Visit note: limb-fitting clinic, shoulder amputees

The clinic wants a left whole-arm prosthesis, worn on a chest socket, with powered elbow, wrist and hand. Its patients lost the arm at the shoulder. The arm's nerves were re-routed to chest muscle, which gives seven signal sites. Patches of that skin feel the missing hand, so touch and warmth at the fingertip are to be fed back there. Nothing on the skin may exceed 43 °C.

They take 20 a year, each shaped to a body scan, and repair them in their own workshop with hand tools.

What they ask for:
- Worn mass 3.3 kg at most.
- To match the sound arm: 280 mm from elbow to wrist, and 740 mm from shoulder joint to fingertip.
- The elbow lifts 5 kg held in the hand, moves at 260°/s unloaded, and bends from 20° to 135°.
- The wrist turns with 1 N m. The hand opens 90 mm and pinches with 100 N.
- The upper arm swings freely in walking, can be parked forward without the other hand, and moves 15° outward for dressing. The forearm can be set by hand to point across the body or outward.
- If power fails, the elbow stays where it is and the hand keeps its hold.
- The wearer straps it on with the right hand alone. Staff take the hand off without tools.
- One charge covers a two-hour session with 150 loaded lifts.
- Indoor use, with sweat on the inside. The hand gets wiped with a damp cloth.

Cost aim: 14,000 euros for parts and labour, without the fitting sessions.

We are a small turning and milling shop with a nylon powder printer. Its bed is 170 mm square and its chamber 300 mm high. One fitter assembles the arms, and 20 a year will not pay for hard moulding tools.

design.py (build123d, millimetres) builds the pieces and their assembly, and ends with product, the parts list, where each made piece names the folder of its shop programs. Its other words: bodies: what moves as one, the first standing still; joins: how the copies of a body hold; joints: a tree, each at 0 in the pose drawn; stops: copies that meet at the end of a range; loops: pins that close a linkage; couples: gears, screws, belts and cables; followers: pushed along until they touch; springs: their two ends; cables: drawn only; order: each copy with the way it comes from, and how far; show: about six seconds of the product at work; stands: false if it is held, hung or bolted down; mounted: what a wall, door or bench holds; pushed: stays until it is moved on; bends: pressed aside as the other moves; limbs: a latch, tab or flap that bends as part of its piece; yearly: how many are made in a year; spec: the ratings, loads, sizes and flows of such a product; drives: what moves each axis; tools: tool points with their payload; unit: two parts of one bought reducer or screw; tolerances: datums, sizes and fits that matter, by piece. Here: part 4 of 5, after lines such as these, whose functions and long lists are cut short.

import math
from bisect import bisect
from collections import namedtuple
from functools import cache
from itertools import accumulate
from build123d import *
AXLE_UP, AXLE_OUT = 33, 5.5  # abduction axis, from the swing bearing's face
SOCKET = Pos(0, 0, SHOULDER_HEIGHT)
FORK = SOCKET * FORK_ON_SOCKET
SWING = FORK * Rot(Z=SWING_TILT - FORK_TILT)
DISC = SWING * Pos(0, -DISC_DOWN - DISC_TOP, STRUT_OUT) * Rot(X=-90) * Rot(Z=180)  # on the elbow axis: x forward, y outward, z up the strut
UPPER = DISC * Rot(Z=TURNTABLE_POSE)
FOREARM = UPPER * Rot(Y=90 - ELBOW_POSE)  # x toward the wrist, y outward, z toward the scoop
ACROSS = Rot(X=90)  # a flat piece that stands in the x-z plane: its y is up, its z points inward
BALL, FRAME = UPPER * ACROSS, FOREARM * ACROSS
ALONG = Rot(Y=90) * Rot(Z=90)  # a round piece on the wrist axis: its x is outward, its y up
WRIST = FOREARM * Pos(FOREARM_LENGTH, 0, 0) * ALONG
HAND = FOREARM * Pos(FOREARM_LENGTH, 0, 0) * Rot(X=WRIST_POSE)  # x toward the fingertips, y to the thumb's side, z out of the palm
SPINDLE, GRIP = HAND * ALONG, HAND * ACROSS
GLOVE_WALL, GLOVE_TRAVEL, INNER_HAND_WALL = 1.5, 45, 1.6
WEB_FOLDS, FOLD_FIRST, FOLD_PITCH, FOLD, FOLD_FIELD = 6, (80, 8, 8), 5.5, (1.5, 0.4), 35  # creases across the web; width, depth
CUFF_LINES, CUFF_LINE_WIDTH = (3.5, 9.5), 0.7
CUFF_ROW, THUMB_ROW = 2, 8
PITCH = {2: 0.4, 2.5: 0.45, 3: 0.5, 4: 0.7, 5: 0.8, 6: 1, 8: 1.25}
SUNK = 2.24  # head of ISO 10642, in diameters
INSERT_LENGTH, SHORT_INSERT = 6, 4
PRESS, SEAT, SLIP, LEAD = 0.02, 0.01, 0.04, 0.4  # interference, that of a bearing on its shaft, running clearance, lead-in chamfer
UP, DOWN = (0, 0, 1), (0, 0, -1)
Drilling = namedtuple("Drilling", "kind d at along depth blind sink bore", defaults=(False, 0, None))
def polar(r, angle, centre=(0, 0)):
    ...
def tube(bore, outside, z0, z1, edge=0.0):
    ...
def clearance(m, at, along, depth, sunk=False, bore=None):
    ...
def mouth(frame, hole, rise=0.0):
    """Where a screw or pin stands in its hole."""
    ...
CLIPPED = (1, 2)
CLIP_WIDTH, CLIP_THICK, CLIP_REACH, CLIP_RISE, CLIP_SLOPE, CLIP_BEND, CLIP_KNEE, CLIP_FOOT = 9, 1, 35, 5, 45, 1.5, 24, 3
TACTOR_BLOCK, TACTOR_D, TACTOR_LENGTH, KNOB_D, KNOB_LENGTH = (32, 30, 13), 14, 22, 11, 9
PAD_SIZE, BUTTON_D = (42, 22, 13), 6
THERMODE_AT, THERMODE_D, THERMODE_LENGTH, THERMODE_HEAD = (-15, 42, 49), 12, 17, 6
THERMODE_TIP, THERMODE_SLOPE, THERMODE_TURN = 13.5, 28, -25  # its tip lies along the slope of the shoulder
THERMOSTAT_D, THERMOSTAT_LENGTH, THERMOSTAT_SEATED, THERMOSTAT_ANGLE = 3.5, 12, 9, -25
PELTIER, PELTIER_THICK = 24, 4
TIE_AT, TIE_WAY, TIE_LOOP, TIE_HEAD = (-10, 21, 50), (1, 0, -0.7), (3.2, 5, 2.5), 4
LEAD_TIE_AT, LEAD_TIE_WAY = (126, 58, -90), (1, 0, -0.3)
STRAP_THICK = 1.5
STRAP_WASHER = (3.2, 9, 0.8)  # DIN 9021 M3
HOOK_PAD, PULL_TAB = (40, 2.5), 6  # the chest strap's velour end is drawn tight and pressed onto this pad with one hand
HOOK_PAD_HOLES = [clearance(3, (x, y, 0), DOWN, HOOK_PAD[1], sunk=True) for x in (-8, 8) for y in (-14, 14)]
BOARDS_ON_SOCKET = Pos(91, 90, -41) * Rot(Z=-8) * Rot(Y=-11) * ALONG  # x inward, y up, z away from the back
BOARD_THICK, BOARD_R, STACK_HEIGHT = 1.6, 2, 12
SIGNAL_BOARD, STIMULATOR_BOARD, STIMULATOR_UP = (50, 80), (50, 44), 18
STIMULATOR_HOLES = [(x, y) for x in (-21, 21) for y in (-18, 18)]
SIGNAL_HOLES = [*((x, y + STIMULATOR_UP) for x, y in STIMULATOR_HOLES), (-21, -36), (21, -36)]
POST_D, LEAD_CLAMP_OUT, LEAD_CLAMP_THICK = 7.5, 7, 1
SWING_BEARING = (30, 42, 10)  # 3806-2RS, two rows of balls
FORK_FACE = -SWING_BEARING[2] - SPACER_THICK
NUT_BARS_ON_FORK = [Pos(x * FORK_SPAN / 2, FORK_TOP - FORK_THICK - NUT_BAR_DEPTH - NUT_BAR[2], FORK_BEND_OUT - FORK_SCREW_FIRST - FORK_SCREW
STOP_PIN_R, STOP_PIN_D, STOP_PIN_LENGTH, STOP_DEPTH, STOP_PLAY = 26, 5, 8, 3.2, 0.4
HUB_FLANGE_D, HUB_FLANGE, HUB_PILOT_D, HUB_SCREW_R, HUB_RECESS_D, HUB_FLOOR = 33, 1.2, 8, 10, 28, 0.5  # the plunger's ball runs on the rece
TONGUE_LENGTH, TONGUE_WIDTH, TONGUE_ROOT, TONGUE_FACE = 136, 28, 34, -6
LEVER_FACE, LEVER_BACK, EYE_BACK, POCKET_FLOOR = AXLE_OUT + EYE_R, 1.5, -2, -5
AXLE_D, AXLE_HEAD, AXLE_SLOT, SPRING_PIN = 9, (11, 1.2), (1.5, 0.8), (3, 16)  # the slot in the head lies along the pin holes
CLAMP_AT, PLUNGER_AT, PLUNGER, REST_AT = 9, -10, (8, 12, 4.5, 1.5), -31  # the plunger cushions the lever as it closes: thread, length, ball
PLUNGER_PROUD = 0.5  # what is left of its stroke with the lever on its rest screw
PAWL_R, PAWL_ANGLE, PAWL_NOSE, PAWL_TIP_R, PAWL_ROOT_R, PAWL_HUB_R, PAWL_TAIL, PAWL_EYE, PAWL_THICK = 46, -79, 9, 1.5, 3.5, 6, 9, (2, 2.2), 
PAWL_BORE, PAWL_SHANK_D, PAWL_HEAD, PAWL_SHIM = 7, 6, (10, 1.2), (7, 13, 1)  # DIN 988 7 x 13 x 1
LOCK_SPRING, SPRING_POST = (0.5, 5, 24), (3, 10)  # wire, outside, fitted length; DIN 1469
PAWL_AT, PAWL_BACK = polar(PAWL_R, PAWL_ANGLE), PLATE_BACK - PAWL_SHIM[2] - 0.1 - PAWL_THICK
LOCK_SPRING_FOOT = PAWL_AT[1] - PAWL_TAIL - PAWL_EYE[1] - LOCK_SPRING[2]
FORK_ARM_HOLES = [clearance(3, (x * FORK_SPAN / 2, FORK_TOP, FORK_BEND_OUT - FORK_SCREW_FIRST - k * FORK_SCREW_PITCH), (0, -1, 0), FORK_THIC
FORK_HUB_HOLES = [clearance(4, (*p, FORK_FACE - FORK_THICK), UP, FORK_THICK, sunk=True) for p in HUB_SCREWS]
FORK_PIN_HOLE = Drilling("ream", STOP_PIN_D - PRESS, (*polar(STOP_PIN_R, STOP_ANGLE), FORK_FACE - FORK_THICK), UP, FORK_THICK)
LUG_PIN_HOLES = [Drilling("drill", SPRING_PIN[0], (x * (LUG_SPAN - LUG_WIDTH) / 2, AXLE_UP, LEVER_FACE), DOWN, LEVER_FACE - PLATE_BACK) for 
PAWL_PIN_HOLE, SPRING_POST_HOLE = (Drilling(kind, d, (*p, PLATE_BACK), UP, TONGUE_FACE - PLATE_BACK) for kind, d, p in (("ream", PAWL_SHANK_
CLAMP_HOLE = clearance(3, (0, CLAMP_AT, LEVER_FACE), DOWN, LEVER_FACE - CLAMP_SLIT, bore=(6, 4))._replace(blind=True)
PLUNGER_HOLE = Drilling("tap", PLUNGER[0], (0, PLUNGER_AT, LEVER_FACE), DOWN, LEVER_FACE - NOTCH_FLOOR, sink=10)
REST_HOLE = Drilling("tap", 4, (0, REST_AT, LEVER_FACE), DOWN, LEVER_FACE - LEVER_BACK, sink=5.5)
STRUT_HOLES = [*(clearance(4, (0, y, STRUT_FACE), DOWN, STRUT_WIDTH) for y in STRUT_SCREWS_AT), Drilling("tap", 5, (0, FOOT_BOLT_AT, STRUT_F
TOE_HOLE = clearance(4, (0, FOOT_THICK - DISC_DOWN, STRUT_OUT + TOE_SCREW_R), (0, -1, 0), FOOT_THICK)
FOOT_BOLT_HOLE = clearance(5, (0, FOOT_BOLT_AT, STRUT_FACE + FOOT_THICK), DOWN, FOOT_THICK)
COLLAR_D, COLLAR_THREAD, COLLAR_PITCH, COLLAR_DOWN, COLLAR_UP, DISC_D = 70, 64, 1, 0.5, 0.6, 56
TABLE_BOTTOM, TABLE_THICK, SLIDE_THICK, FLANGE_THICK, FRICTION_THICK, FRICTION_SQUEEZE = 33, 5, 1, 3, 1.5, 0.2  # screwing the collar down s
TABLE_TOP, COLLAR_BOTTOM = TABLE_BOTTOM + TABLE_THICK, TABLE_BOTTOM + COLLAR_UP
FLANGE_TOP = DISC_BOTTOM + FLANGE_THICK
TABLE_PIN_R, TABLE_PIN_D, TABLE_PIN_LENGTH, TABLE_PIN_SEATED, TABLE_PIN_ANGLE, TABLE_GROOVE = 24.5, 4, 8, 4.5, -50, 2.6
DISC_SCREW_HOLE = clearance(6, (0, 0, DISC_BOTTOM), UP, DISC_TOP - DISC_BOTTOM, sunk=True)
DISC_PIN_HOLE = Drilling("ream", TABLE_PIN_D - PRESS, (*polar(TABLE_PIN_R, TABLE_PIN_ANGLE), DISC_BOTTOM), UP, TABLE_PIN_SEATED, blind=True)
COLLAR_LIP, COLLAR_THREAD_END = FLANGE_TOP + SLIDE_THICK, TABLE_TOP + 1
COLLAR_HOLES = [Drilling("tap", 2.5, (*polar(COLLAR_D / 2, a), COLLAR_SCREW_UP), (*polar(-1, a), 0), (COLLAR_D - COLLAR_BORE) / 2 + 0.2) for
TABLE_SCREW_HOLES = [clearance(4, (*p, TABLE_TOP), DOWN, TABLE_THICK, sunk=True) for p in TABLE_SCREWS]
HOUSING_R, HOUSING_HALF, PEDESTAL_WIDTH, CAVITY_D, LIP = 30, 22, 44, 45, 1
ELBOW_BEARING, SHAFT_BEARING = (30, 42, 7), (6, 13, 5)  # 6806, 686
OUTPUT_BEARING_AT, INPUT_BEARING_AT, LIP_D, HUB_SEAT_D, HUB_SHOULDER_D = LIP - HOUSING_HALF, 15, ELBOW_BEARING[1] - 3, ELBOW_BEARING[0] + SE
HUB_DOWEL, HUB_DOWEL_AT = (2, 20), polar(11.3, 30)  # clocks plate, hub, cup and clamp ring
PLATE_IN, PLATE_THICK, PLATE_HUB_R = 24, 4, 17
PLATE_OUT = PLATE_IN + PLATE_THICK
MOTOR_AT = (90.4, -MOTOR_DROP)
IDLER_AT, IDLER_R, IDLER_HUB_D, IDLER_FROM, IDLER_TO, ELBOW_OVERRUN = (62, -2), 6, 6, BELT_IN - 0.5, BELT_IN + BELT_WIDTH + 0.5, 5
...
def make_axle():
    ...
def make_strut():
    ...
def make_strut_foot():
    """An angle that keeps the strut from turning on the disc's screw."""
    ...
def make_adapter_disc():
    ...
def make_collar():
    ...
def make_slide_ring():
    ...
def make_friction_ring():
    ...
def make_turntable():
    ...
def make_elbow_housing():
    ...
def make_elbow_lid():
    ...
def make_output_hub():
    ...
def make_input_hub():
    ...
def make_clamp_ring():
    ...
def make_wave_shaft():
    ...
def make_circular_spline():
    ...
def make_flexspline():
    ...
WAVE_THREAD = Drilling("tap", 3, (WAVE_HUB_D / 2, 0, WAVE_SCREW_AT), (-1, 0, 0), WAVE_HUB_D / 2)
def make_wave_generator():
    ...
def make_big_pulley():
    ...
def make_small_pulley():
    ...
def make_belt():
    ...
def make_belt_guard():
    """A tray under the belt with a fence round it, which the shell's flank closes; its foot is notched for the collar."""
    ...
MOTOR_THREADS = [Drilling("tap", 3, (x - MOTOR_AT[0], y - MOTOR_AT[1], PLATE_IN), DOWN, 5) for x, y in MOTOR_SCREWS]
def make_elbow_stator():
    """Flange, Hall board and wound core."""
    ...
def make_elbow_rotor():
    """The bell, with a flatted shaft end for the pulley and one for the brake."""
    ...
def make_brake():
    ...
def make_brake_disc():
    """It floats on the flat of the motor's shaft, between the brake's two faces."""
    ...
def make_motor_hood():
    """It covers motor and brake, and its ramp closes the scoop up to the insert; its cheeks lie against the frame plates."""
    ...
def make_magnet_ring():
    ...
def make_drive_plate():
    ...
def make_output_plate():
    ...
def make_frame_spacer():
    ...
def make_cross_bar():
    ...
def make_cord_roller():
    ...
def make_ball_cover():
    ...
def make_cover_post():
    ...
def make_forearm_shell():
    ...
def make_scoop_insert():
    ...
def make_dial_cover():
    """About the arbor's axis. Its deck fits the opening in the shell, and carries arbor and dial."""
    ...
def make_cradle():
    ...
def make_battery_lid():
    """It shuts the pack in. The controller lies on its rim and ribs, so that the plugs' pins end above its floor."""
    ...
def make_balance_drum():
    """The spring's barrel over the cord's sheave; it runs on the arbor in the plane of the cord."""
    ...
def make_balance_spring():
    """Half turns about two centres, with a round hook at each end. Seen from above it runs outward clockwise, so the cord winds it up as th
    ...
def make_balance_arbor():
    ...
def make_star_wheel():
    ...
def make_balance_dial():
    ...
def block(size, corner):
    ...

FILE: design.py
def make_motor_driver():
    thick, width, high = DRIVER
    with BuildPart() as driver:
        Box(2, width, high, align=(Align.MAX, Align.CENTER, Align.CENTER))
        with GridLocations(1, 10, 1, 3), Locations((0, 0, -4), (0, 0, 3)):
            Box(3.5, 6, 5, align=(Align.MAX, Align.CENTER, Align.CENTER))
        with Locations((0, 0, high / 2)):
            Box(thick, width - 6, 4, align=(Align.MAX, Align.CENTER, Align.MAX))  # row of plugs
    return driver.part


@cache
def panel_part(proud, bore):
    return turned([(0, PANEL_LENGTH), (PANEL_D, PANEL_LENGTH, LEAD), (PANEL_D, 0), (PANEL_D + 2, 0), (PANEL_D + 2, -1.5, 0.3), (bore, -1.5), (bore, -1.5 - proud), (0, -1.5 - proud)])


def make_controller_board():
    return bare_board(CONTROLLER, CONTROLLER_HOLES, 2.4)


# ================================================================ wrist
def make_wrist_sleeve():
    return turned(WRIST_SLEEVE)


def make_lock_ring():
    return turned(LOCK_RING, LOCK_RING_HOLES)


def make_rotator_housing():
    return turned(ROTATOR_HOUSING)


def make_motor_wall():
    return turned(MOTOR_WALL, MOTOR_WALL_HOLES)


def make_wrist_spindle():
    return turned(WRIST_SPINDLE, [*COUPLING_PIN_HOLES, *DETENT_SEATS, LATCH_PIN_HOLE, LATCH_SPRING_SEAT])


def make_wrist_latch():
    """Its pin stands on +x, its button opposite. The two ends of its bore meet the spindle and end its travel."""
    with BuildPart() as latch:
        with BuildSketch():
            Circle(LATCH_R + LATCH_TRAVEL)
            Rectangle(2 * LATCH_R, LATCH_BUTTON, align=(Align.MAX, Align.CENTER), mode=Mode.INTERSECT)
            Circle(LATCH_R)
            with Locations((-LATCH_TRAVEL / 2, 0)):
                SlotOverall(COUPLING_D + LATCH_TRAVEL, COUPLING_D + 2 * PRINT_PLAY, mode=Mode.SUBTRACT)
        extrude(amount=LATCH_WIDTH / 2, both=True)
        drill([Drilling("drill", d, (0, 0, 0), (side, 0, 0), depth) for d, side, depth in ((LATCH_PIN[0] + 0.1, 1, LATCH_R + 1), (LATCH_SPRING[1] + 0.4, -1, LATCH_SPRING_FROM + LATCH_SPRING[2]))])
    return latch.part


def make_latch_spring():
    wire, outside, length = LATCH_SPRING
    return ring(outside - 2 * wire, outside, length)


def shaft_bore(d, z=0.0):
    """For a shaft with a flat, which faces +x."""
    with BuildSketch(Plane.XY.offset(z)) as bore:
        Circle(d / 2)
        split(bisect_by=Plane.YZ.offset(d / 2 - FLAT_DEPTH), keep=Keep.BOTTOM)
    return bore.sketch


def make_wrist_gear():
    with BuildPart() as gear:
        extrude(gear_outline(WRIST_MODULE, WRIST_GEAR_TEETH, WRIST_GEAR_FROM), WRIST_GEAR_TO - WRIST_GEAR_FROM, dir=UP)
        Cylinder(TAIL_D / 2, -WRIST_GEAR_FROM, align=BELOW, mode=Mode.SUBTRACT)
    return gear.part


def pinion_body(module, teeth, journals, shaft, depth):
    """Teeth between two journals, with the bore for the motor's shaft from the lower end."""
    (_, end, low), (_, _, high) = journals
    with BuildPart() as pinion:
        extrude(gear_outline(module, teeth, low), high - low, dir=UP)
        for d, free, shoulder in journals:
            revolve(half_section([(0, free), (d, free, 0.3), (d, shoulder), (0, shoulder)]), Axis.Z)
        extrude(shaft_bore(shaft + HARD_PLAY, end), depth, dir=UP, mode=Mode.SUBTRACT)
        drill([broach_pilot(shaft, end, depth)])
    return pinion.part


def broach_pilot(shaft, end, depth):
    return Drilling("drill", shaft - FLAT_DEPTH - 0.05, (-FLAT_DEPTH / 2, 0, end), UP, depth + 1.5, blind=True)


def make_wrist_pinion():
    return pinion_body(WRIST_MODULE, WRIST_PINION_TEETH, WRIST_JOURNALS, WRIST_SHAFT_D, WRIST_SHAFT_LENGTH)


def make_wrist_bush():
    return turned(WRIST_BUSH)


def wrist_bridge_outline():
    """Its waist lets the wrist gear pass."""
    (left, right), (eye, waist) = WRIST_MOTOR_SCREWS, WRIST_BRIDGE_R
    return strip([(left, eye), (WRIST_MOTOR_AT, waist), (right, eye)], WRIST_BRIDGE_FROM)


def make_wrist_bridge():
    with BuildPart() as bridge:
        extrude(wrist_bridge_outline(), WRIST_BRIDGE_THICK, dir=UP)
        drill(WRIST_BRIDGE_HOLES)
    return bridge.part


def face_threads(spots, centre):
    return [Drilling("tap", 2, (x - centre[0], y - centre[1], 0), DOWN, 4) for x, y in spots]


WRIST_MOTOR_THREADS = face_threads(WRIST_MOTOR_SCREWS, WRIST_MOTOR_AT)
GRIP_MOTOR_THREADS = face_threads([(x, 2 * GRIP_MOTOR_AT[1] - y) for x, y in GRIP_MOTOR_SCREWS], GRIP_MOTOR_AT)


def gearmotor(d, length, shaft, threads):
    """Planetary gear, motor and lead cap behind the face at z = 0; the pinion's bore centres it."""
    return turned([(0, -length), (d, -length, 1), (d, -length / 2 - 0.5), (d - 1, -length / 2), (d, 0.5 - length / 2), (d, 0), (shaft + 0.1, 0), (shaft + 0.1, -6), (0, -6)], threads)


def output_shaft(d, length):
    with BuildPart() as shaft:
        revolve(half_section(tube(0, d, -5.9, length, 0.3)), Axis.Z)
        with Locations((d / 2 - FLAT_DEPTH, 0, 0)):
            Box(d, d, length, align=(Align.MIN, Align.CENTER, Align.MIN), mode=Mode.SUBTRACT)
    return shaft.part


def make_coaxial_stem():
    return turned(tube(0, STEM_D - SLIP, ROTATOR_BACK, STEM_END, 0.3))


def make_coaxial_socket():
    body_d, neck_d, floor = PLUG_D - 0.4, BASE_BORE - SLIP, STEM_END + STEM_END_PLAY
    return turned([(STEM_D + 0.1, PLUG_FROM, LEAD), (body_d, PLUG_FROM, 1), (body_d, COUPLING_FLOOR), (neck_d, COUPLING_FLOOR), (neck_d, COUPLING_END - 2, LEAD), (0, COUPLING_END - 2), (0, floor), (STEM_D + 0.1, floor)])


def make_coupling_detent():
    d, length, ball, stroke = DETENT
    with BuildPart() as detent:
        revolve(half_section(tube(0, d, -length, 0, 0.3)), Axis.Z)
        with Locations((0, 0, stroke - ball / 2)):
            Sphere(ball / 2, rotation=(0, 0, 20))
    return detent.part


# ================================================================ hand
def make_hand_base():
    with BuildPart() as base:
        revolve(half_section(HAND_BASE), Axis.Z)
        with BuildSketch(Plane.XY.offset(BASE_TO)):
            Circle(BASE_D)
            with Locations((-BONE_Z, 0)):
                Rectangle(CHEEK_GAP, 2 * TONGUE_HALF, mode=Mode.SUBTRACT)
        extrude(amount=TONGUE_TO, mode=Mode.SUBTRACT)
        for angle in COUPLING_ANGLES:
            extrude(strip([(polar(r, angle + RELEASE_TURN), NOTCH_WIDTH / 2) for r in (NOTCH_R, COUPLING_BORE)], COUPLING_FLOOR), COUPLING_PIN_AT - COUPLING_FLOOR, dir=UP, mode=Mode.SUBTRACT)
        drill([*TONGUE_HOLES, *INNER_HAND_HOLES, *DETENT_HOLES])
    return base.part


def cheek_outline(z):
    feet = [((BASE_TO + 2.1, y * (TONGUE_HALF - 1.5)), 2) for y in (1, -1)]
    with BuildSketch(Plane.XY.offset(z)) as outline:
        add(belt_round([feet[1], (FINGER_PIVOT, HUB_R), (GRIP_MOTOR_AT, GRIP_MOTOR_D / 2 + 2.3), feet[0]]))
        add(belt_round([(GRIP_MOTOR_AT, GRIP_MOTOR_D / 2), (FINGER_PIVOT, HUB_R - 1), (THUMB_PIVOT, HUB_R - 1)]))
    return outline.sketch


def motor_cheek_outline():
    (pivot, hub), (knuckle, r) = FINGER_BONE[:2]
    back = math.degrees(math.atan2(knuckle[1] - pivot[1], knuckle[0] - pivot[0]) - math.acos((hub - r) / math.dist(pivot, knuckle)))
    heel = [(polar(along, back + 90, polar(hub + radius, back, pivot)), radius) for along, radius in HEEL]
    with BuildSketch(Plane.XY.offset(MOTOR_CHEEK_Z)) as outline:
        add(cheek_outline(0))
        add(belt_round([HEEL_ROOT, (heel[0][0], heel[0][1] - 0.5), (pivot, hub - 0.5)]))
        add(strip(heel))
    return outline.sketch


def make_motor_cheek():
    with BuildPart() as cheek:
        extrude(motor_cheek_outline(), CHEEK_THICK, dir=UP)
        drill([*MOTOR_CHEEK_HOLES, *MOTOR_CHEEK_PIVOTS])
    return cheek.part


def make_rear_cheek():
    with BuildPart() as cheek:
        extrude(cheek_outline(REAR_CHEEK_Z), CHEEK_THICK, dir=UP)
        drill([*REAR_CHEEK_HOLES, *REAR_CHEEK_PIVOTS])
    return cheek.part


def bone_outline(bone, lobes, z):
    with BuildSketch(Plane.XY.offset(z)) as outline:
        add(strip(bone))
        add(belt_round([bone[0], *((spot, PIN_R) for spot in lobes)]))
        corners = [v for v in outline.vertices() if len(meeting := [e for e in outline.edges() if e.distance_to(v) < 1e-5]) == 2 and meeting[0].tangent_at(Vector(v)).cross(meeting[1].tangent_at(Vector(v))).length > 0.05]
        fillet(corners, 4)
    return outline.sketch


def make_finger_pair():
    with BuildPart() as fingers:
        extrude(bone_outline(FINGER_BONE, (FINGER_PIN, SECTOR_SCREW_AT), INDEX_Z), BONE_FACE - INDEX_Z, dir=UP)
        gap = BONE_FACE - BONE_THICK - SECTOR_Z
        with BuildSketch(Plane.XZ):
            with Locations((BRIDGE[0] - 50, SECTOR_Z + gap / 2), (BRIDGE[1] + 50, SECTOR_Z + gap / 2)):
                RectangleRounded(100, gap, BRIDGE_R)
        extrude(amount=40, both=True, mode=Mode.SUBTRACT)
        drill(FINGER_HOLES)
    return fingers.part


def thumb_outline():
    return bone_outline(THUMB_BONE, (THUMB_PIN,), BONE_FACE - BONE_THICK)


def thumb_across(share):
    """The plane across the thumb's blank, that share of the way through its bend."""
    return Plane((*polar(THUMB_BEND_AT + share * THUMB_ALLOWANCE, THUMB_HEADING, THUMB_PIVOT), BONE_Z - BONE_THICK / 2 - THUMB_BEND_R), x_dir=UP, z_dir=(*polar(1, THUMB_HEADING), 0))


def thumb_bent(share):
    """Where the bend takes what lies in that plane."""
    return Location(thumb_across(0)) * Rot(Y=-share * THUMB_LEAN) * Location(thumb_across(share)).inverse()


def make_thumb():
    blank = extrude(thumb_outline(), BONE_THICK, dir=UP)
    root, tip = (split(blank, thumb_across(share), keep) for share, keep in ((0, Keep.BOTTOM), (1, Keep.TOP)))
    sections = [thumb_bent(share) * (blank & Face.make_rect(100, 100, thumb_across(share))).face() for share in (0, 0.5, 1)]
    with BuildPart() as thumb:
        add(root)
        loft(sections)
        add(tip.moved(thumb_bent(1)))
        drill(THUMB_HOLES)
    return thumb.part


def link_outline():
    return strip([((0, 0), PIN_R - 0.5), ((LINK_LENGTH, 0), PIN_R - 0.5)])


def make_link():
    with BuildPart() as link:
        extrude(link_outline(), LINK_THICK, dir=UP)
        drill(LINK_HOLES)
    return link.part


def sector_blank():
    tip = GRIP_MODULE * (SECTOR_TEETH + 2) / 2
    pin, screw = ((x - FINGER_PIVOT[0], y - FINGER_PIVOT[1]) for x, y in (FINGER_PIN, SECTOR_SCREW_AT))
    with BuildSketch() as blank:
        add(belt_round([((0, 0), HUB_R - 1), (polar(tip + 2, SECTOR_ARC[0] + 5), 2), (polar(tip + 4, sum(SECTOR_ARC) / 2), 4), (polar(tip + 2, SECTOR_ARC[1] - 5), 2), (pin, PIN_R)]))
        add(belt_round([((0, 0), HUB_R - 1), (pin, PIN_R), (screw, PIN_R - 0.5)]))
        Circle(tip, mode=Mode.INTERSECT)
    return blank.sketch


def make_sector():
    with BuildPart() as sector:
        extrude(sector_blank(), SECTOR_THICK, dir=UP)
        extrude(gear_outline(GRIP_MODULE, SECTOR_TEETH), SECTOR_THICK, dir=UP, mode=Mode.INTERSECT)
        drill(SECTOR_HOLES)
    return sector.part


def make_grip_pinion():
    return pinion_body(GRIP_MODULE, GRIP_PINION_TEETH, GRIP_JOURNALS, GRIP_SHAFT_D, GRIP_PINION_LENGTH)


def make_grip_bush():
    return turned(GRIP_BUSH)


def grip_bridge_outline():
    (first, second), (eye, boss) = GRIP_BRIDGE_FEET, GRIP_BRIDGE_R
    return belt_round([(first, eye), (GRIP_MOTOR_AT, boss), (second, eye), (GRIP_MOTOR_AT, boss)], GRIP_BRIDGE_Z)


def make_grip_bridge():
    with BuildPart() as bridge:
        extrude(grip_bridge_outline(), GRIP_BRIDGE_THICK, dir=UP)
        drill(GRIP_BRIDGE_HOLES)
    return bridge.part


def make_pivot_bush():
    return turned(PIVOT_BUSH)


@cache
def glove_room():
    return hand_layer(GLOVE_WALL + GLOVE_PLAY, None, GLOVE_PATCHES).moved(ACROSS.inverse())

def make_finger_core():
    """All four fingers in one. It straddles the two bones from the palm's side, so the grip presses it onto them."""
    bone = [(centre, r + CORE_PLAY) for centre, r in FINGER_BONE]
    (tip, level), below = polar(bone[-1][1], 0, bone[-1][0]), -50
    with BuildSketch() as slot:
        add(strip(bone))
        Polygon((bone[0][0][0], below), (tip, below), (tip, level), *(centre for centre, _ in bone[::-1]), align=None)
    with BuildSketch() as knuckle:
        add(slot.sketch)
        split(bisect_by=Plane.YZ.offset(BRIDGE[1] + BRIDGE_R + 1), keep=Keep.BOTTOM)
    sensor = Plane(ACROSS.inverse() * TIP_SEAT)
    with BuildPart() as core:
        add(glove_room())
        split(bisect_by=Plane.YZ.offset(FINGER_CORE_FROM))
        split(bisect_by=Plane.XZ.offset(-THUMB_PIVOT[1]))
        with Locations(PALM_CREASE):
            Box(20, 40, 100, align=(Align.MAX, Align.MIN, Align.CENTER), mode=Mode.SUBTRACT)  # the glove's palm folds in here
        for outline, low, high in ((slot, INDEX_Z - LEAD_CHANNEL, SECTOR_Z), (slot, BONE_FACE - BONE_THICK, BONE_FACE), (knuckle, INDEX_Z, BONE_FACE)):
            extrude(outline.sketch.moved(Pos(0, 0, low - CORE_PLAY)), high - low + 2 * CORE_PLAY, dir=UP, mode=Mode.SUBTRACT)
        drill([Drilling("drill", TIP_PLUG_HOLE, sensor.origin, -sensor.z_dir, 8, bore=(TIP_FOOT[0] - 0.1, TIP_FOOT[1]))])
    return core.part


def make_thumb_core():
    with BuildPart() as core:
        add(glove_room())
        split(bisect_by=Plane.XZ.offset(-THUMB_CORE_FROM), keep=Keep.BOTTOM)
        extrude(belt_round([(centre, r + CORE_PLAY) for centre, r in (THUMB_BONE[0], *THUMB_BONE[2:])], BONE_Z).moved(thumb_bent(1)), BONE_THICK / 2 + CORE_PLAY, both=True, mode=Mode.SUBTRACT)
    return core.part


def make_hand_board():
    return bare_board(HAND_BOARD, HAND_BOARD_HOLES, 2.2)


def make_inner_hand():
    """It gives the glove its shape over the chassis and along the back of the hand; only the web, which folds, is left free."""
    with BuildPart() as inner:
        add(hand_layer(GLOVE_WALL + 0.05, GLOVE_WALL + INNER_HAND_WALL, [*range(CUFF_ROW, THUMB_ROW + 1), "back"]))
        with Locations(ALONG * Pos(0, 0, BASE_FROM)):
            add(ring(BASE_D + 0.2, 2 * INNER_SCREW_R - 1, BASE_TO - BASE_FROM))
        with Locations((55, -SECTOR_Z - SECTOR_THICK / 2, -8)):
            Box(20, SECTOR_THICK + 3, 20, align=(Align.MIN, Align.CENTER, Align.MAX), mode=Mode.SUBTRACT)  # the sector swings through here
        with BuildSketch(ALONG * Rot(Z=LATCH_ANGLE + 180 - RELEASE_TURN) * Pos(LATCH_R, 0, COUPLING_PIN_AT) * ALONG):
            RectangleRounded(*LATCH_WINDOW, 3)
        extrude(amount=LATCH_WIDTH, mode=Mode.SUBTRACT)
        for hole in INNER_HAND_HOLES:
            side = -hole.along[0]
            drill([clearance(2, (hole.at[2], side * INNER_SCREW_R, 0), (0, -side, 0), 4, sunk=True), Drilling("drill", 2 * SUNK, (hole.at[2], side * INNER_SCREW_R, 0), (0, side, 0), 3)])
    return inner.part


def tip_window():
    return Solid.make_cylinder(TIP_WINDOW_D / 2, 8, Plane(Vector(TIP_SENSOR_AT) - Vector(0, 0, 5)))


@cache
def glove_creases():
    x, y, z = FOLD_FIRST
    under_skin = hand_layer(FOLD[1], None, GLOVE_PATCHES)
    folds = [Solid.make_box(FOLD_FIELD, FOLD_FIELD, FOLD[0], Plane((x, y, z + k * FOLD_PITCH))) for k in range(WEB_FOLDS)]
    lines = [Solid.make_cylinder(FOLD_FIELD, CUFF_LINE_WIDTH, Plane.YZ.offset(along)) for along in CUFF_LINES]
    return [crease - under_skin for crease in (*folds, *lines)]


def make_glove():
    with BuildPart() as glove:
        add(hand_layer(0, GLOVE_WALL, GLOVE_PATCHES))
        add([tip_window(), *glove_creases()], mode=Mode.SUBTRACT)
    return glove.part


def make_tip_sensor():
    length, width, high = TIP_SENSOR
    with BuildPart() as sensor:
        for z, size in ((0, 1), (0.3 * high, 0.85), (0.5 * high, 0.45)):
            with BuildSketch(Plane.XY.offset(z)):
                Ellipse(size * length / 2, size * width / 2)
        loft()
        Cylinder(TIP_FOOT[0] / 2, TIP_FOOT[1], align=BELOW)
    return sensor.part


# ================================================================ the arm, put together
*ELECTRODES, CUP_ELECTRODE, TACTOR, PAD = (SOCKET * at for at in seats())
CLIPS = [ELECTRODES[k] * Pos(0, 0, CLIP_FOOT) for k in CLIPPED]
THERMAL, BOARDS, CLOSURE = SOCKET * Pos(THERMODE_AT), SOCKET * BOARDS_ON_SOCKET, SOCKET * chest_seats()[0]
ANCHORS, STRAP_SCREWS = ([SOCKET * at for at in places] for places in (anchor_seats(), strap_screws()))
STIMULATOR = BOARDS * Pos(0, STIMULATOR_UP, BOARD_THICK + STACK_HEIGHT)
AXLE_PLACE = SWING * Pos(0, AXLE_UP, AXLE_OUT) * Rot(Y=90)
BALL_HALVES = [UPPER, UPPER * Rot(Z=180)]
MOTOR, DRUM, BOARD_IN_FOREARM = FRAME * Pos(*MOTOR_AT), FOREARM * Pos(DRUM_AT, 0, 0), FOREARM * Pos(CONTROLLER_AT, 0, CRADLE_TOP + BATTERY_LID[1])
DIAL_PLACE = DRUM * Pos(DIAL_OUT, 0, 0)
WRIST_MOTOR = WRIST * Pos(*WRIST_MOTOR_AT, ROTATOR_BACK)
LATCH = SPINDLE * Pos(0, 0, COUPLING_PIN_AT) * Rot(Z=LATCH_ANGLE)
LATCH_SPRING_PLACE = LATCH * Pos(-LATCH_SPRING_FROM, 0, 0) * Rot(Y=-90)
GRIP_MOTOR = GRIP * Pos(*GRIP_MOTOR_AT, MOTOR_CHEEK_Z + CHEEK_THICK) * Rot(X=180)
GRIP_MESH = meshed(GRIP_MOTOR_ANGLE, SECTOR_TEETH, GRIP_PINION_TEETH)
GRIP_PINION = GRIP * Pos(*GRIP_MOTOR_AT) * Rot(Z=GRIP_MESH)
BOARD_IN_HAND = GRIP * Pos(HAND_BOARD_AT, 0, REAR_CHEEK_Z + CHEEK_THICK + BOARD_SPACER)
SENSOR_PAD = HAND * TIP_SEAT
THERMODE_PLACE = THERMAL * Rot(Z=THERMODE_TURN)
THERMOSTAT = mouth(THERMODE_PLACE, THERMOSTAT_HOLE, -THERMOSTAT_SEATED)
CABLE_TIE, LEAD_TIE = (SOCKET * Location(Plane(at, x_dir=(0, -1, 0), z_dir=along)) for at, along in ((TIE_AT, TIE_WAY), (LEAD_TIE_AT, LEAD_TIE_WAY)))
LEAD_CLAMP = BOARDS * Pos(*SIGNAL_HOLES[4], BOARD_THICK)
LOCK_PAWL = SWING * Pos(*PAWL_AT, PAWL_BACK)
LOCK_SPRING_PLACE = SWING * Pos(PAWL_AT[0], LOCK_SPRING_FOOT, PAWL_BACK + PAWL_THICK / 2) * Rot(X=-90)
WRIST_MESH = meshed(-90, WRIST_GEAR_TEETH, WRIST_PINION_TEETH)
OVER = Rot(X=180)

if __name__ == "__main__":
    holder, electrode, clip, anchor, post = make_electrode_holder(), make_electrode(), make_electrode_clip(), make_strap_anchor(), make_cover_post()
    nut_bar, cover, spacer, detent, bush, grip_bush = make_nut_bar(), make_ball_cover(), make_frame_spacer(), make_coupling_detent(), make_pivot_bush(), make_grip_bush()
    assembly = Compound(children=[
        SOCKET * make_socket_front(),  # Socket front-1
        SOCKET * make_socket_back(),  # Socket back-1
        SOCKET * make_edge_trim(),  # Edge trim-1
        *[at * holder for at in ELECTRODES],  # Electrode holder
        CUP_ELECTRODE * make_electrode_cup(),  # Electrode cup-1
        *[at * electrode for at in (*ELECTRODES, CUP_ELECTRODE)],  # Electrode
        *[at * clip for at in CLIPS],  # Electrode clip
        *[at * Pos(0, 0, CLIP_RISE + CLIP_THICK) * button_screw(3, 4) for at in CLIPS],  # Clip stud
        *[at * Pos(0, 0, CLIP_RISE - 2.4) * hex_post(5.5, 2.4, 3) for at in CLIPS],  # Clip nut
        *[at * Pos(CLIP_REACH, 0, CLIP_THICK) * tapping_screw(2.9, 6.5) for at in CLIPS],  # Clip screw
        TACTOR * make_stimulator_block(),  # Stimulator block-1
        TACTOR * make_tactor(),  # Tactor-1
        TACTOR * Pos(0, 0, TACTOR_LENGTH + 2) * make_tactor_knob(),  # Tactor knob-1
        PAD * make_switch_pad(),  # Switch pad-1
        PAD * Pos(0, 0, PAD_SIZE[2] - 8) * dowel(BUTTON_D, 10),  # Mode button-1
        THERMODE_PLACE * make_thermode(),  # Thermode-1
        THERMOSTAT * dowel(THERMOSTAT_D, THERMOSTAT_LENGTH),  # Thermostat-1
        THERMAL * Pos(0, 0, THERMODE_HEAD) * make_peltier(),  # Peltier element-1
        THERMAL * Pos(0, 0, THERMODE_HEAD + PELTIER_THICK) * make_heat_sink(),  # Heat sink-1
        *[at * make_cable_tie() for at in (CABLE_TIE, LEAD_TIE)],  # Cable tie
        SOCKET * make_neck_strap(),  # Neck strap-1
        *[at * anchor for at in ANCHORS],  # Strap anchor
        SOCKET * make_chest_strap(),  # Chest strap-1
        CLOSURE * make_hook_pad(),  # Hook pad-1
        *[mouth(CLOSURE, hole, -HOOK_PAD[1]) * threaded_insert(3, SHORT_INSERT) for hole in HOOK_PAD_HOLES],  # Hook pad insert
        *[mouth(CLOSURE, hole) * sunk_screw(3, 6) for hole in HOOK_PAD_HOLES],  # Hook pad screw
        *[at * Pos(0, 0, STRAP_THICK) * ring(*STRAP_WASHER) for at in STRAP_SCREWS],  # Strap washer
        *[at * Pos(0, 0, STRAP_THICK + STRAP_WASHER[2]) * tapping_screw(2.9, 9.5) for at in STRAP_SCREWS],  # Strap screw
        *[BOARDS * Pos(*p) * threaded_insert(3) for p in SIGNAL_HOLES],  # Board insert
        BOARDS * make_signal_board(),  # Signal board-1
        *[STIMULATOR * Pos(*p, -STACK_HEIGHT) * hex_post(5.5, STACK_HEIGHT, 3, 6) for p in STIMULATOR_HOLES],  # Board spacer
        STIMULATOR * make_stimulator_board(),  # Stimulator board-1
        *[at * Pos(0, 0, BOARD_THICK) * button_screw(3, 6) for at in (BOARDS * Pos(*SIGNAL_HOLES[5]), *(STIMULATOR * Pos(*p) for p in STIMULATOR_HOLES))],  # Board screw
        LEAD_CLAMP * make_lead_clamp(),  # Lead clamp-1
        LEAD_CLAMP * Pos(0, 0, 2 * LEAD_CLAMP_THICK) * button_screw(3, 8),  # Lead clamp screw-1

        FORK * make_fork(),  # Fork-1
        *[FORK * at * nut_bar for at in NUT_BARS_ON_FORK],  # Nut bar
        *[mouth(FORK, hole) * sunk_screw(3, 10) for hole in FORK_ARM_HOLES],  # Fork screw
        FORK * Pos(FORK_PIN_HOLE.at) * dowel(STOP_PIN_D, STOP_PIN_LENGTH),  # Swing stop pin-1
        FORK * make_swing_hub(),  # Swing hub-1
        FORK * Pos(0, 0, FORK_FACE) * make_hub_spacer(),  # Hub spacer-1
        *[mouth(FORK, hole) * sunk_screw(4, 12) for hole in FORK_HUB_HOLES],  # Hub screw
        FORK * Pos(0, 0, -SWING_BEARING[2]) * inner_ring(*SWING_BEARING),  # Swing bearing inner-1
        SWING * Pos(0, 0, -SWING_BEARING[2]) * outer_ring(*SWING_BEARING),  # Swing bearing outer-1
        SWING * make_swing_plate(),  # Swing plate-1
        AXLE_PLACE * make_axle(),  # Axle-1
        *[mouth(SWING, hole, -SPRING_PIN[1]) * ring(SPRING_PIN[0] - 1.2, *SPRING_PIN) for hole in LUG_PIN_HOLES],  # Axle pin
        LOCK_PAWL * make_lock_pawl(),  # Lock pawl-1
        LOCK_SPRING_PLACE * make_lock_spring(),  # Lock spring-1
        SWING * Pos(*PAWL_AT) * make_pawl_pin(),  # Pawl pin-1
        mouth(SWING, PAWL_PIN_HOLE) * ring(*PAWL_SHIM),  # Pawl shim-1
        SWING * Pos(*SPRING_POST_HOLE.at[:2], TONGUE_FACE - SPRING_POST[1]) * make_spring_post(),  # Spring post-1
        SWING * make_lever(),  # Lever-1
        mouth(SWING, CLAMP_HOLE) * cap_screw(3, 8),  # Clamp screw-1
        mouth(SWING, PLUNGER_HOLE, HUB_FLOOR + PLUNGER[1] + PLUNGER_PROUD - LEVER_FACE) * ball_plunger(*PLUNGER[:3], PLUNGER_PROUD),  # Lever buffer-1
        mouth(SWING, REST_HOLE, 12 - LEVER_FACE) * set_screw(4, 12),  # Rest screw-1
        SWING * make_strut(),  # Strut-1
        *[mouth(SWING, hole) * button_screw(4, 12) for hole in STRUT_HOLES[:-1]],  # Strut screw
        SWING * make_strut_foot(),  # Strut foot-1
        mouth(SWING, FOOT_BOLT_HOLE) * ring(5.3, 10, 1),  # Foot washer-1
        mouth(SWING, FOOT_BOLT_HOLE, 1) * cap_screw(5, 12),  # Foot bolt-1
        mouth(SWING, TOE_HOLE) * button_screw(4, 8),  # Toe screw-1
        DISC * make_adapter_disc(),  # Adapter disc-1
        mouth(DISC, DISC_SCREW_HOLE) * sunk_screw(6, 20),  # Disc screw-1
        mouth(DISC, DISC_PIN_HOLE, -TABLE_PIN_SEATED) * dowel(TABLE_PIN_D, TABLE_PIN_LENGTH),  # Turntable stop pin-1

        UPPER * make_turntable(),  # Turntable-1
        UPPER * Pos(0, 0, FLANGE_TOP) * make_slide_ring(),  # Slide ring-1
        UPPER * Pos(0, 0, TABLE_TOP) * make_friction_ring(),  # Friction ring-1
        UPPER * make_collar(),  # Collar-1
        *[mouth(UPPER, hole) * set_screw(2.5, 3) for hole in COLLAR_HOLES],  # Collar screw
        *[mouth(UPPER, hole) * sunk_screw(4, 12) for hole in TABLE_SCREW_HOLES],  # Turntable screw
        BALL * make_elbow_housing(),  # Elbow housing-1
        *[at * cover for at in BALL_HALVES],  # Ball cover
        *[at * Pos(PEDESTAL_WIDTH / 2, 0, COVER_SCREW_UP) * Rot(Y=90) * post for at in BALL_HALVES],  # Cover post
        *[at * Pos(COVER_SEAT, 0, COVER_SCREW_UP) * Rot(Y=90) * button_screw(3, 6) for at in BALL_HALVES],  # Ball cover screw
        *[at * COVER_FOOT * sunk_screw(2.5, 8) for at in BALL_HALVES],  # Lower cover screw
        *[BALL * Pos(0, 0, z) * outer_ring(*ELBOW_BEARING) for z in (OUTPUT_BEARING_AT, INPUT_BEARING_AT)],  # Elbow bearing outer
        BALL * make_circular_spline(),  # Circular spline-1
        BALL * make_elbow_lid(),  # Elbow lid-1
        *[mouth(BALL, hole) * cap_screw(3, 16) for hole in LID_HOLES],  # Lid screw
        BALL * Pos(0, 0, -HOUSING_HALF) * make_magnet_ring(),  # Magnet ring-1
        *[mouth(BALL, hole, -BUFFER_SEATED) * dowel(BUFFER_PIN_D, BUFFER_SEATED + BUFFER_LENGTH) for hole in HOUSING_BUFFER_HOLES],  # Buffer pin
        *[mouth(BALL, hole) * ring(BUFFER_PIN_D, BUFFER_D, BUFFER_LENGTH) for hole in HOUSING_BUFFER_HOLES],  # Buffer

        *[FRAME * Pos(0, 0, z) * inner_ring(*ELBOW_BEARING) for z in (OUTPUT_BEARING_AT, INPUT_BEARING_AT)],  # Elbow bearing inner
        FRAME * make_output_hub(),  # Output hub-1
        FRAME * Pos(*HUB_DOWEL_AT, 0.5 - PLATE_OUT) * dowel(*HUB_DOWEL),  # Hub dowel-1
        FRAME * make_input_hub(),  # Input hub-1
        FRAME * make_flexspline(),  # Flexspline-1
        FRAME * make_clamp_ring(),  # Clamp ring-1
        *[mouth(FRAME, hole) * cap_screw(5, 25) for hole in CUP_SCREW_HOLES],  # Flexspline screw
        *[mouth(FRAME, hole) * sunk_screw(2.5, 8) for hole in INPUT_SCREW_HOLES],  # Input hub screw
        FRAME * make_output_plate(),  # Output plate-1
        FRAME * make_drive_plate(),  # Drive plate-1
        *[FRAME * Pos(*p) * spacer for p in SPACERS_AT],  # Frame spacer
        FRAME * Pos(*SPACERS_AT[0]) * make_cord_roller(),  # Cord roller-1
        *[mouth(FRAME, hole) * sunk_screw(4, 12) for side in (-1, 1) for hole in SPACER_SCREW_HOLES[side]],  # Frame screw
        FOREARM * make_cross_bar(),  # Cross bar-1
        *[mouth(FRAME, hole) * sunk_screw(4, 10) for hole in CROSS_BAR_SCREW_HOLES.values()],  # Cross bar screw
        FRAME * Pos(*SENSOR_AT, -PLATE_IN - 7.5) * dowel(SENSOR_D, 8),  # Angle sensor-1
        *[FRAME * Pos(0, 0, SHAFT_SHOULDER + k * SHAFT_BEARING[2]) * outer_ring(*SHAFT_BEARING) for k in range(2)],  # Shaft bearing outer
        *[FRAME * Pos(0, 0, SHAFT_SHOULDER + k * SHAFT_BEARING[2]) * inner_ring(*SHAFT_BEARING) for k in range(2)],  # Shaft bearing inner
        FRAME * Pos(0, 0, SHAFT_BEARING_END) * snap_ring(*HUB_RING),  # Hub snap ring-1
        FRAME * Pos(0, 0, SHAFT_BEARING_END) * snap_ring(*SHAFT_RING, gap=1),  # Shaft snap ring-1
        FRAME * make_wave_shaft(),  # Wave shaft-1
        FRAME * make_wave_generator(),  # Wave generator-1
        FRAME * make_big_pulley(),  # Big pulley-1
        FRAME * Pos(SHAFT_D / 2 - FLAT_DEPTH + 6, 0, WAVE_SCREW_AT) * Rot(Y=90) * set_screw(3, 6),  # Wave set screw-1
        FRAME * make_belt(),  # Belt-1
        mouth(FRAME, IDLER_HOLE) * ring(3.1, IDLER_HUB_D, IDLER_TO - PLATE_OUT),  # Idler hub-1
        FRAME * Pos(*IDLER_AT) * turned(tube(IDLER_HUB_D + 0.1, 2 * IDLER_R, IDLER_FROM, IDLER_TO, 0.2)),  # Idler-1
        FRAME * Pos(*IDLER_AT, IDLER_TO) * button_screw(3, 12),  # Idler screw-1
        FRAME * make_belt_guard(),  # Belt guard-1
        *[mouth(FRAME, hole, GUARD_LUG) * button_screw(3, 6) for hole in GUARD_HOLES],  # Guard screw
        MOTOR * make_small_pulley(),  # Small pulley-1
        MOTOR * make_elbow_stator(),  # Elbow stator-1
        MOTOR * make_elbow_rotor(),  # Elbow rotor-1
        MOTOR * make_brake(),  # Brake-1
        MOTOR * make_brake_disc(),  # Brake disc-1
        MOTOR * make_motor_hood(),  # Motor hood-1
        *[FRAME * Pos(*p, PLATE_OUT) * button_screw(3, 8) for p in MOTOR_SCREWS],  # Motor screw
        *[FRAME * Pos(*p, -PLATE_OUT) * OVER * button_screw(3, 8) for p in BRAKE_SCREWS],  # Brake screw

        FOREARM * make_cradle(),  # Cradle-1
        *[mouth(FRAME, hole, -PLATE_THICK) * threaded_insert(3, SHORT_INSERT) for side in (-1, 1) for hole in CRADLE_SCREW_HOLES[side]],  # Cradle insert
        *[mouth(FRAME, hole) * sunk_screw(3, 8) for side in (-1, 1) for hole in CRADLE_SCREW_HOLES[side]],  # Cradle screw
        FOREARM * Pos(RELAY_AT[0], RELAY_SIDE, RELAY_AT[1]) * block(RELAY, 0.5),  # Power relay-1
        FOREARM * Pos(BATTERY_AT, 0, CRADLE_FLOOR + CRADLE_WALL) * block(BATTERY, 3),  # Battery-1
        FOREARM * Pos(BATTERY_AT, 0, BATTERY_TOP) * block(BATTERY_PAD, 0.5),  # Battery pad-1
        BOARD_IN_FOREARM * make_battery_lid(),  # Battery lid-1
        BOARD_IN_FOREARM * make_controller_board(),  # Controller board-1
        *[BOARD_IN_FOREARM * Pos(*p, BOARD_THICK) * tapping_screw(2.2, 13) for p in CONTROLLER_HOLES],  # Controller screw
        FOREARM * Pos(CRADLE_FROM, 0, DRIVER_UP) * make_motor_driver(),  # Motor driver-1
        FOREARM * make_forearm_shell(),  # Forearm shell-1
        *[mouth(FOREARM, hole) * threaded_insert(3) for hole in TIP_INSERT_HOLES],  # Shell insert
        *[mouth(FOREARM, hole, TIP_SCREW_LENGTH - hole.depth) * set_screw(3, TIP_SCREW_LENGTH) for hole in TIP_INSERT_HOLES],  # Shell set screw
        FOREARM * make_scoop_insert(),  # Scoop insert-1

        *[mouth(FOREARM, hole) * sunk_screw(SHELL_SCREW, 16) for hole in SHELL_SCREW_HOLES],  # Shell screw
        FOREARM * Pos(*SWITCH_AT, PANEL_FACE) * panel_part(2.5, 5),  # Power switch-1
        FOREARM * Pos(*JACK_AT, PANEL_FACE) * panel_part(-8, 5.6),  # Charging socket-1
        *[FOREARM * Pos(*p, PANEL_FACE + PANEL_WALL) * hex_post(10, 2, PANEL_D) for p in (SWITCH_AT, JACK_AT)],  # Panel nut
        DRUM * make_balance_drum(),  # Balance drum-1
        DRUM * make_balance_spring(),  # Balance spring-1
        DRUM * make_balance_arbor(),  # Balance arbor-1
        DRUM * make_star_wheel(),  # Star wheel-1
        DIAL_PLACE * make_balance_dial(),  # Balance dial-1
        *[mouth(DIAL_PLACE, hole, -DIAL_PIN_SEATED) * dowel(*DIAL_PIN) for hole in DIAL_PIN_HOLES],  # Dial pin
        DRUM * make_dial_cover(),  # Dial cover-1
        *[FOREARM * Pos(x, 0, z) * OVER * tapping_screw(2.2, 6.5) for x, z in COVER_SCREWS],  # Dial cover screw

        WRIST * make_wrist_sleeve(),  # Wrist sleeve-1
        WRIST * make_lock_ring(),  # Lock ring-1
        WRIST * make_rotator_housing(),  # Rotator housing-1
        WRIST * make_motor_wall(),  # Motor wall-1
        WRIST_MOTOR * gearmotor(WRIST_MOTOR_D, WRIST_MOTOR_LENGTH, WRIST_SHAFT_D, WRIST_MOTOR_THREADS),  # Wrist motor-1
        WRIST_MOTOR * Rot(Z=WRIST_MESH) * output_shaft(WRIST_SHAFT_D, WRIST_SHAFT_LENGTH),  # Wrist motor shaft-1
        WRIST * Pos(*WRIST_MOTOR_AT) * make_wrist_bush(),  # Wrist bush-1
        *[WRIST * Pos(*p, WALL_FRONT) * ring(*SMALL_SPACER) for p in WRIST_MOTOR_SCREWS],  # Wrist bridge spacer
        WRIST * make_wrist_bridge(),  # Wrist bridge-1
        *[mouth(WRIST, hole) * sunk_screw(2, 14) for hole in WRIST_SCREW_HOLES],  # Wrist motor screw
        WRIST * Pos(*WRIST_MOTOR_AT) * Rot(Z=WRIST_MESH) * make_wrist_pinion(),  # Wrist pinion-1
        WRIST * make_coaxial_stem(),  # Coaxial stem-1
        *[WRIST * Pos(0, 0, WRIST_SEAT_END + k * WRIST_BEARING[2]) * outer_ring(*WRIST_BEARING) for k in range(2)],  # Wrist bearing outer
        *[WRIST * Pos(0, 0, WRIST_SEAT_END + k * WRIST_BEARING[2]) * inner_ring(*WRIST_BEARING) for k in range(2)],  # Wrist bearing inner
        SPINDLE * make_wrist_spindle(),  # Wrist spindle-1
        WRIST * make_wrist_gear(),  # Wrist gear-1
        SPINDLE * Pos(0, 0, WRIST_SEAT_END - CIRCLIP[2]) * snap_ring(*CIRCLIP),  # Circlip-1
        *[mouth(SPINDLE, hole, -COUPLING_PIN[1] - 0.1) * dowel(*COUPLING_PIN) for hole in COUPLING_PIN_HOLES],  # Coupling pin
        LATCH * make_wrist_latch(),  # Wrist latch-1
        LATCH * Pos(LATCH_R, 0, 0) * Rot(Y=-90) * dowel(*LATCH_PIN),  # Latch pin-1
        LATCH_SPRING_PLACE * make_latch_spring(),  # Latch spring-1

        SPINDLE * make_hand_base(),  # Hand base-1
        *[mouth(SPINDLE, hole, -DETENT_SUNK) * detent for hole in DETENT_HOLES],  # Coupling detent
        SPINDLE * make_coaxial_socket(),  # Coaxial socket-1
        GRIP * make_motor_cheek(),  # Motor cheek-1
        GRIP * make_rear_cheek(),  # Rear cheek-1
        *[mouth(GRIP, hole) * sunk_screw(3, 16) for hole in CHEEK_SCREW_HOLES],  # Cheek screw
        GRIP_MOTOR * gearmotor(GRIP_MOTOR_D, GRIP_MOTOR_LENGTH, GRIP_SHAFT_D, GRIP_MOTOR_THREADS),  # Grip motor-1
        GRIP_MOTOR * Rot(Z=-GRIP_MESH) * output_shaft(GRIP_SHAFT_D, GRIP_SHAFT_LENGTH),  # Grip motor shaft-1
        *[mouth(GRIP, hole) * sunk_screw(2, 6) for hole in GRIP_MOTOR_HOLES],  # Grip motor screw
        GRIP_PINION * make_grip_pinion(),  # Grip pinion-1
        *[GRIP * Pos(*GRIP_MOTOR_AT, z) * grip_bush for z in (MOTOR_CHEEK_Z, GRIP_BRIDGE_Z)],  # Grip bush
        *[GRIP * Pos(*p, MOTOR_CHEEK_Z) * OVER * ring(*BRIDGE_SPACER) for p in GRIP_BRIDGE_FEET],  # Grip bridge spacer
        GRIP * make_grip_bridge(),  # Grip bridge-1
        *[mouth(GRIP, hole) * sunk_screw(3, 12) for hole in BRIDGE_SCREW_HOLES],  # Grip bridge screw
        GRIP * Pos(*FINGER_PIVOT, SECTOR_Z) * make_sector(),  # Sector-1
        GRIP * make_finger_pair(),  # Finger pair-1
        *[mouth(GRIP, hole) * sunk_screw(3, 8) for hole in SECTOR_SCREW_HOLES],  # Sector screw
        GRIP * make_thumb(),  # Thumb-1
        *[GRIP * Pos(*p, BONE_Z) * bush for p in (FINGER_PIVOT, THUMB_PIVOT)],  # Pivot bush
        GRIP * Pos(*FINGER_PIVOT, REAR_CHEEK_Z + CHEEK_THICK) * OVER * dowel(PIVOT_D, 26),  # Finger pivot-1
        GRIP * Pos(*THUMB_PIVOT, MOTOR_CHEEK_Z) * dowel(PIVOT_D, 16),  # Thumb pivot-1
        *[GRIP * Pos(*p, REAR_CHEEK_Z - 0.2) * OVER * dowel(PIN_D, 8) for p in (FINGER_PIN, THUMB_PIN)],  # Link pin
        GRIP * Location(Plane((*FINGER_PIN, BONE_FACE + 0.2), x_dir=Vector(THUMB_PIN) - Vector(FINGER_PIN), z_dir=UP)) * make_link(),  # Link-1
        GRIP * make_finger_core(),  # Finger core-1
        GRIP * make_thumb_core(),  # Thumb core-1
        BOARD_IN_HAND * make_hand_board(),  # Hand board-1
        *[BOARD_IN_HAND * Pos(*p, -BOARD_SPACER) * ring(*SMALL_SPACER) for p in HAND_BOARD_HOLES],  # Hand board spacer
        *[BOARD_IN_HAND * Pos(*p, BOARD_THICK) * cap_screw(2, 10) for p in HAND_BOARD_HOLES],  # Hand board screw
        HAND * make_inner_hand(),  # Inner hand-1
        *[mouth(SPINDLE, hole, INNER_SCREW_R - BASE_D / 2) * sunk_screw(2, 6) for hole in INNER_HAND_HOLES],  # Inner hand screw
        HAND * make_glove(),  # Glove-1
        SENSOR_PAD * make_tip_sensor(),  # Fingertip sensor-1
    ])


# ================================================================ the product
def spot(frame, point=(0, 0, 0)):
    return [round(v, 3) for v in (frame * Pos(point)).position]


def way(frame, direction=UP):
    return [round(v, 5) for v in (frame * Pos(direction)).position - frame.position]


def copies(name, count):
    return [f"{name}-{k + 1}" for k in range(count)]


def ones(*names):
    return [f"{name}-1" for name in names]


def put(names, frame=None, direction=UP, travel=40, **more):
    """A step of the assembly: the copies come from that direction of the frame."""
    names = [names] if isinstance(names, str) else names
    return {"put": names, **({"from": way(frame, direction), "travel": travel} if frame else {}), **more}


def put_each(name, frames, travel=25):
    return [put(copy, frame, travel=travel) for copy, frame in zip(copies(name, len(frames)), frames)]


def group(name, steps, frame, direction=UP, travel=60):
    return [{"group": name, "steps": steps}, put("@" + name, frame, direction, travel)]


def tapped(holes):
    return [{"male": False, "d": h.d, "pitch": PITCH[h.d], "from": list(h.at), "to": list(Vector(h.at) + Vector(h.along) * h.depth)} for h in holes]


def thread(male, d, pitch, start, end):
    return {"male": male, "d": d, "pitch": pitch, "from": [0, 0, start], "to": [0, 0, end]}


def made(material, finish, *names, **more):
    return {name: {"folder": name.lower().replace(" ", "_"), "material": material, "finish": finish, **more} for name in names}


def standard(article, *names, **more):
    return {name: {"bought": article, **more} for name in names}


def bought(article, material, finish, grams, *names, **more):
    return standard(article, *names, material=material, finish=finish, grams=grams, **more)


def hardened_pin(d, length, grams):
    return {"bought": f"hardened dowel pin ISO 8734 {d} x {length}", "material": "bearing steel 100Cr6", "finish": "steel", "grams": grams}


GOLD, SILVER, SKIN, BROWN, BEIGE = "#c9a03c anodised aluminium", "aluminium", "#dcab80 plastic", "#8a5a3a plastic", "#d8ceb4 plastic"
AL, AL_HARD, STAINLESS = "aluminium 6061-T6", "aluminium 7075-T6", "stainless steel 303"
REDUCER = "strain wave reducer set, size 17, 120:1"
ELBOW_MOTOR = "brushless flat motor 45 mm, 12 V 120 W, 0.13 N m, 10500 rpm, with Hall sensors"
BRAKE = "spring-applied brake 12 V 3 W, 0.32 N m, with hand release"
WRIST_GEARMOTOR = "planetary gear motor 16 mm, 12 V 3 W, 370:1, 0.6 N m, with back-drive lock"
GRIP_GEARMOTOR = "planetary gear motor 22 mm, 12 V 6 W, two speeds, 3.4 N m, with back-drive lock and slip clutch"
TACTOR_UNIT = "linear tactor 12 V 1 W with adjusting knob"
IDLER_UNIT = "plain belt idler 12 x 7 on sealed ball bearings, bore 3"

PIECES = {
    **made("PA12", "#2a2d2e plastic", "Socket front", "Socket back"),
    **made("PA12", BEIGE, "Electrode holder", "Electrode cup"),
    **made("PA12", "black plastic", "Stimulator block", "Cradle", "Battery lid", "Belt guard"),
    **made("PA12", "#3a3d3c plastic", "Motor hood"),
    **made(AL_HARD, "#3a3d3c anodised aluminium", "Output plate", "Drive plate"),
    **made("PA12", "#c89a70 plastic", "Switch pad", "Ball cover"),
    **made("PA12", "white plastic", "Balance drum", "Wrist latch", "Finger core", "Thumb core", "Inner hand"),
    **made("PA12", SKIN, "Forearm shell"),
    **made("PA12", BROWN, "Scoop insert", "Dial cover"),
    **made(AL_HARD, "#8a5a3a anodised aluminium", "Balance dial"),
    **made("silicone", "#dcb880 plastic", "Glove"),
    **made("fabric", "white fabric", "Neck strap", "Chest strap"),
    **made("acetal (POM)", "white plastic", "Strap anchor", "Slide ring", "Cord roller"),
    **made("rubber NBR", "black rubber", "Friction ring"),
    **made("stainless steel 304", "stainless steel", "Electrode clip", "Hub spacer", "Link", "Grip bridge", "Lock pawl", "Nut bar", "Strut foot"),
    **made("stainless steel 304", "stainless steel", "Lock spring", "Latch spring"),
    **made(AL_HARD, GOLD, "Fork", "Swing hub", "Swing plate", "Lever"),
    **made(AL_HARD, SILVER, "Strut", "Adapter disc", "Elbow housing", "Elbow lid", "Output hub", "Input hub", "Clamp ring", "Balance arbor", "Star wheel", "Wrist spindle", "Hand base", "Finger pair", "Motor cheek", "Rear cheek", "Thumb"),
    **made(AL, SILVER, "Thermode", "Frame spacer", "Cross bar", "Rotator housing", "Motor wall"),
    **made(AL_HARD, SILVER, "Turntable", threads=[thread(True, COLLAR_THREAD, COLLAR_PITCH, TABLE_TOP, TABLE_BOTTOM)]),
    **made(AL_HARD, SILVER, "Collar", threads=[thread(False, COLLAR_THREAD, COLLAR_PITCH, COLLAR_BOTTOM, COLLAR_THREAD_END)]),
    **made(AL, SILVER, "Wrist sleeve", threads=[thread(False, RING_THREAD, RING_PITCH, 0, ROTATOR_FRONT - 1.5)]),
    **made(AL_HARD, SILVER, "Lock ring", threads=[thread(True, RING_THREAD, RING_PITCH, -0.5, ROTATOR_FRONT)]),
    **made(STAINLESS, "stainless steel", "Wave shaft"),
    **made("case-hardening steel 16MnCr5", "blackened steel", "Wrist gear", "Wrist pinion", "Grip pinion"),
    **made("alloy steel 42CrMo4", "blackened steel", "Sector"),
    **made("phosphor bronze", "bronze", "Axle", "Pawl pin", "Pivot bush", "Grip bush", "Wrist bush", "Wrist bridge"),
    **made("FR4", "green", "Signal board", "Stimulator board", "Controller board", "Hand board"),

    **bought("edge protector profile, U 7 x 6", "rubber EPDM", "#ece8dc plastic", 26, "Edge trim"),
    **bought("myoelectrode with amplifier and 60 Hz high-pass, 5 V", "ABS", "#cfc6b0 plastic", 4.5, "Electrode"),
    **bought(TACTOR_UNIT, "steel", "stainless steel", 14, "Tactor"),
    **bought(TACTOR_UNIT, "ABS", "white plastic", 1, "Tactor knob"),
    **bought("push button 6 mm, 50 mA", "ABS", "dark grey plastic", 1, "Mode button"),
    **bought("Peltier element 24 x 24, 12 V 4 W, with thermistor", "ceramic", "white", 8, "Peltier element"),
    **bought("bimetal thermostat cut-out 3.5 x 12, opens at 43 C, 12 V 1 A", "steel", "#d8c850 plastic", 0.5, "Thermostat"),
    **bought("pin-fin heat sink 26.5 x 26.5 x 14", "aluminium", "aluminium", 13, "Heat sink"),
    **bought("hexagon spacer M3 x 12, male and female", "brass", "brass", 2.3, "Board spacer", threads=[thread(True, 3, 0.5, 0, -6), thread(False, 3, 0.5, STACK_HEIGHT, STACK_HEIGHT - 7)]),
    **bought("round standoff M3 x 8, 6 across, male and female", "steel", "stainless steel", 1.8, "Cover post", threads=[thread(True, 3, 0.5, 0, -COVER_POST[2]), thread(False, 3, 0.5, COVER_POST[1], COVER_POST[1] - 5)]),
    **bought("round spacer 2.2 x 4 x 6", "PA6", "white plastic", 0.1, "Hand board spacer"),
    **bought("double-row ball bearing 3806-2RS", "steel", "steel", 17, "Swing bearing inner", "Swing bearing outer"),
    **bought("ball bearing 6806-2RS", "steel", "steel", 12, "Elbow bearing inner", "Elbow bearing outer"),
    **bought("rigid-backed mushroom fastener for screwing on, 28 x 40, 25 N/cm2 in shear", "PA6", "white plastic", 2.5, "Hook pad"),
    **bought("washer DIN 9021 M3", "steel", "stainless steel", 0.3, "Strap washer"),
    **bought("P-clip for 2.5 mm cable", "PA6", "white plastic", 0.2, "Lead clamp"),
    **bought("cable tie 2.5 mm", "PA6", "white plastic", 0.1, "Cable tie"),
    **bought("spring pin ISO 8752 3 x 16", "spring steel", "steel", 0.6, "Axle pin"),
    **bought("shim ring DIN 988 7 x 13 x 1", "steel", "stainless steel", 0.7, "Pawl shim"),
    **bought("grooved pin with neck DIN 1469 3 x 10", "steel", "stainless steel", 0.5, "Spring post"),
    **bought("ball plunger M8 x 12 with locking patch", "steel", "stainless steel", 3, "Lever buffer", threads=[thread(True, PLUNGER[0], PITCH[8], 0, -PLUNGER[1])]),
    **bought("press-fit spring ball plunger 6 x 7, 20 N", "steel", "stainless steel", 1, "Coupling detent"),
    **bought("steel spacer 2.2 x 4 x 6", "steel", "stainless steel", 0.4, "Wrist bridge spacer"),
    **bought("steel spacer 3.2 x 6 x 7", "steel", "stainless steel", 1.1, "Grip bridge spacer"),
    **{name: hardened_pin(*size) for name, size in (("Swing stop pin", (5, 8, 1.2)), ("Turntable stop pin", (4, 8, 0.8)), ("Buffer pin", (5, 14, 2.1)), ("Hub dowel", (2, 20, 0.5)), ("Dial pin", (2, 6, 0.15)),
                                                       ("Coupling pin", (3, 6, 0.3)), ("Latch pin", (3, 10, 0.55)), ("Link pin", (4, 8, 0.8)), ("Thumb pivot", (5, 16, 2.4)), ("Finger pivot", (5, 26, 4)))},
    **bought(REDUCER, "steel", "steel", 70, "Circular spline"),
    **bought(REDUCER, "steel", "steel", 24, "Flexspline"),
    **bought(REDUCER, "steel", "steel", 56, "Wave generator", threads=tapped([WAVE_THREAD])),
    **bought(ELBOW_MOTOR, "steel", "steel", 86, "Elbow stator", threads=tapped(MOTOR_THREADS)),
    **bought(ELBOW_MOTOR, "steel", "steel", 55, "Elbow rotor"),
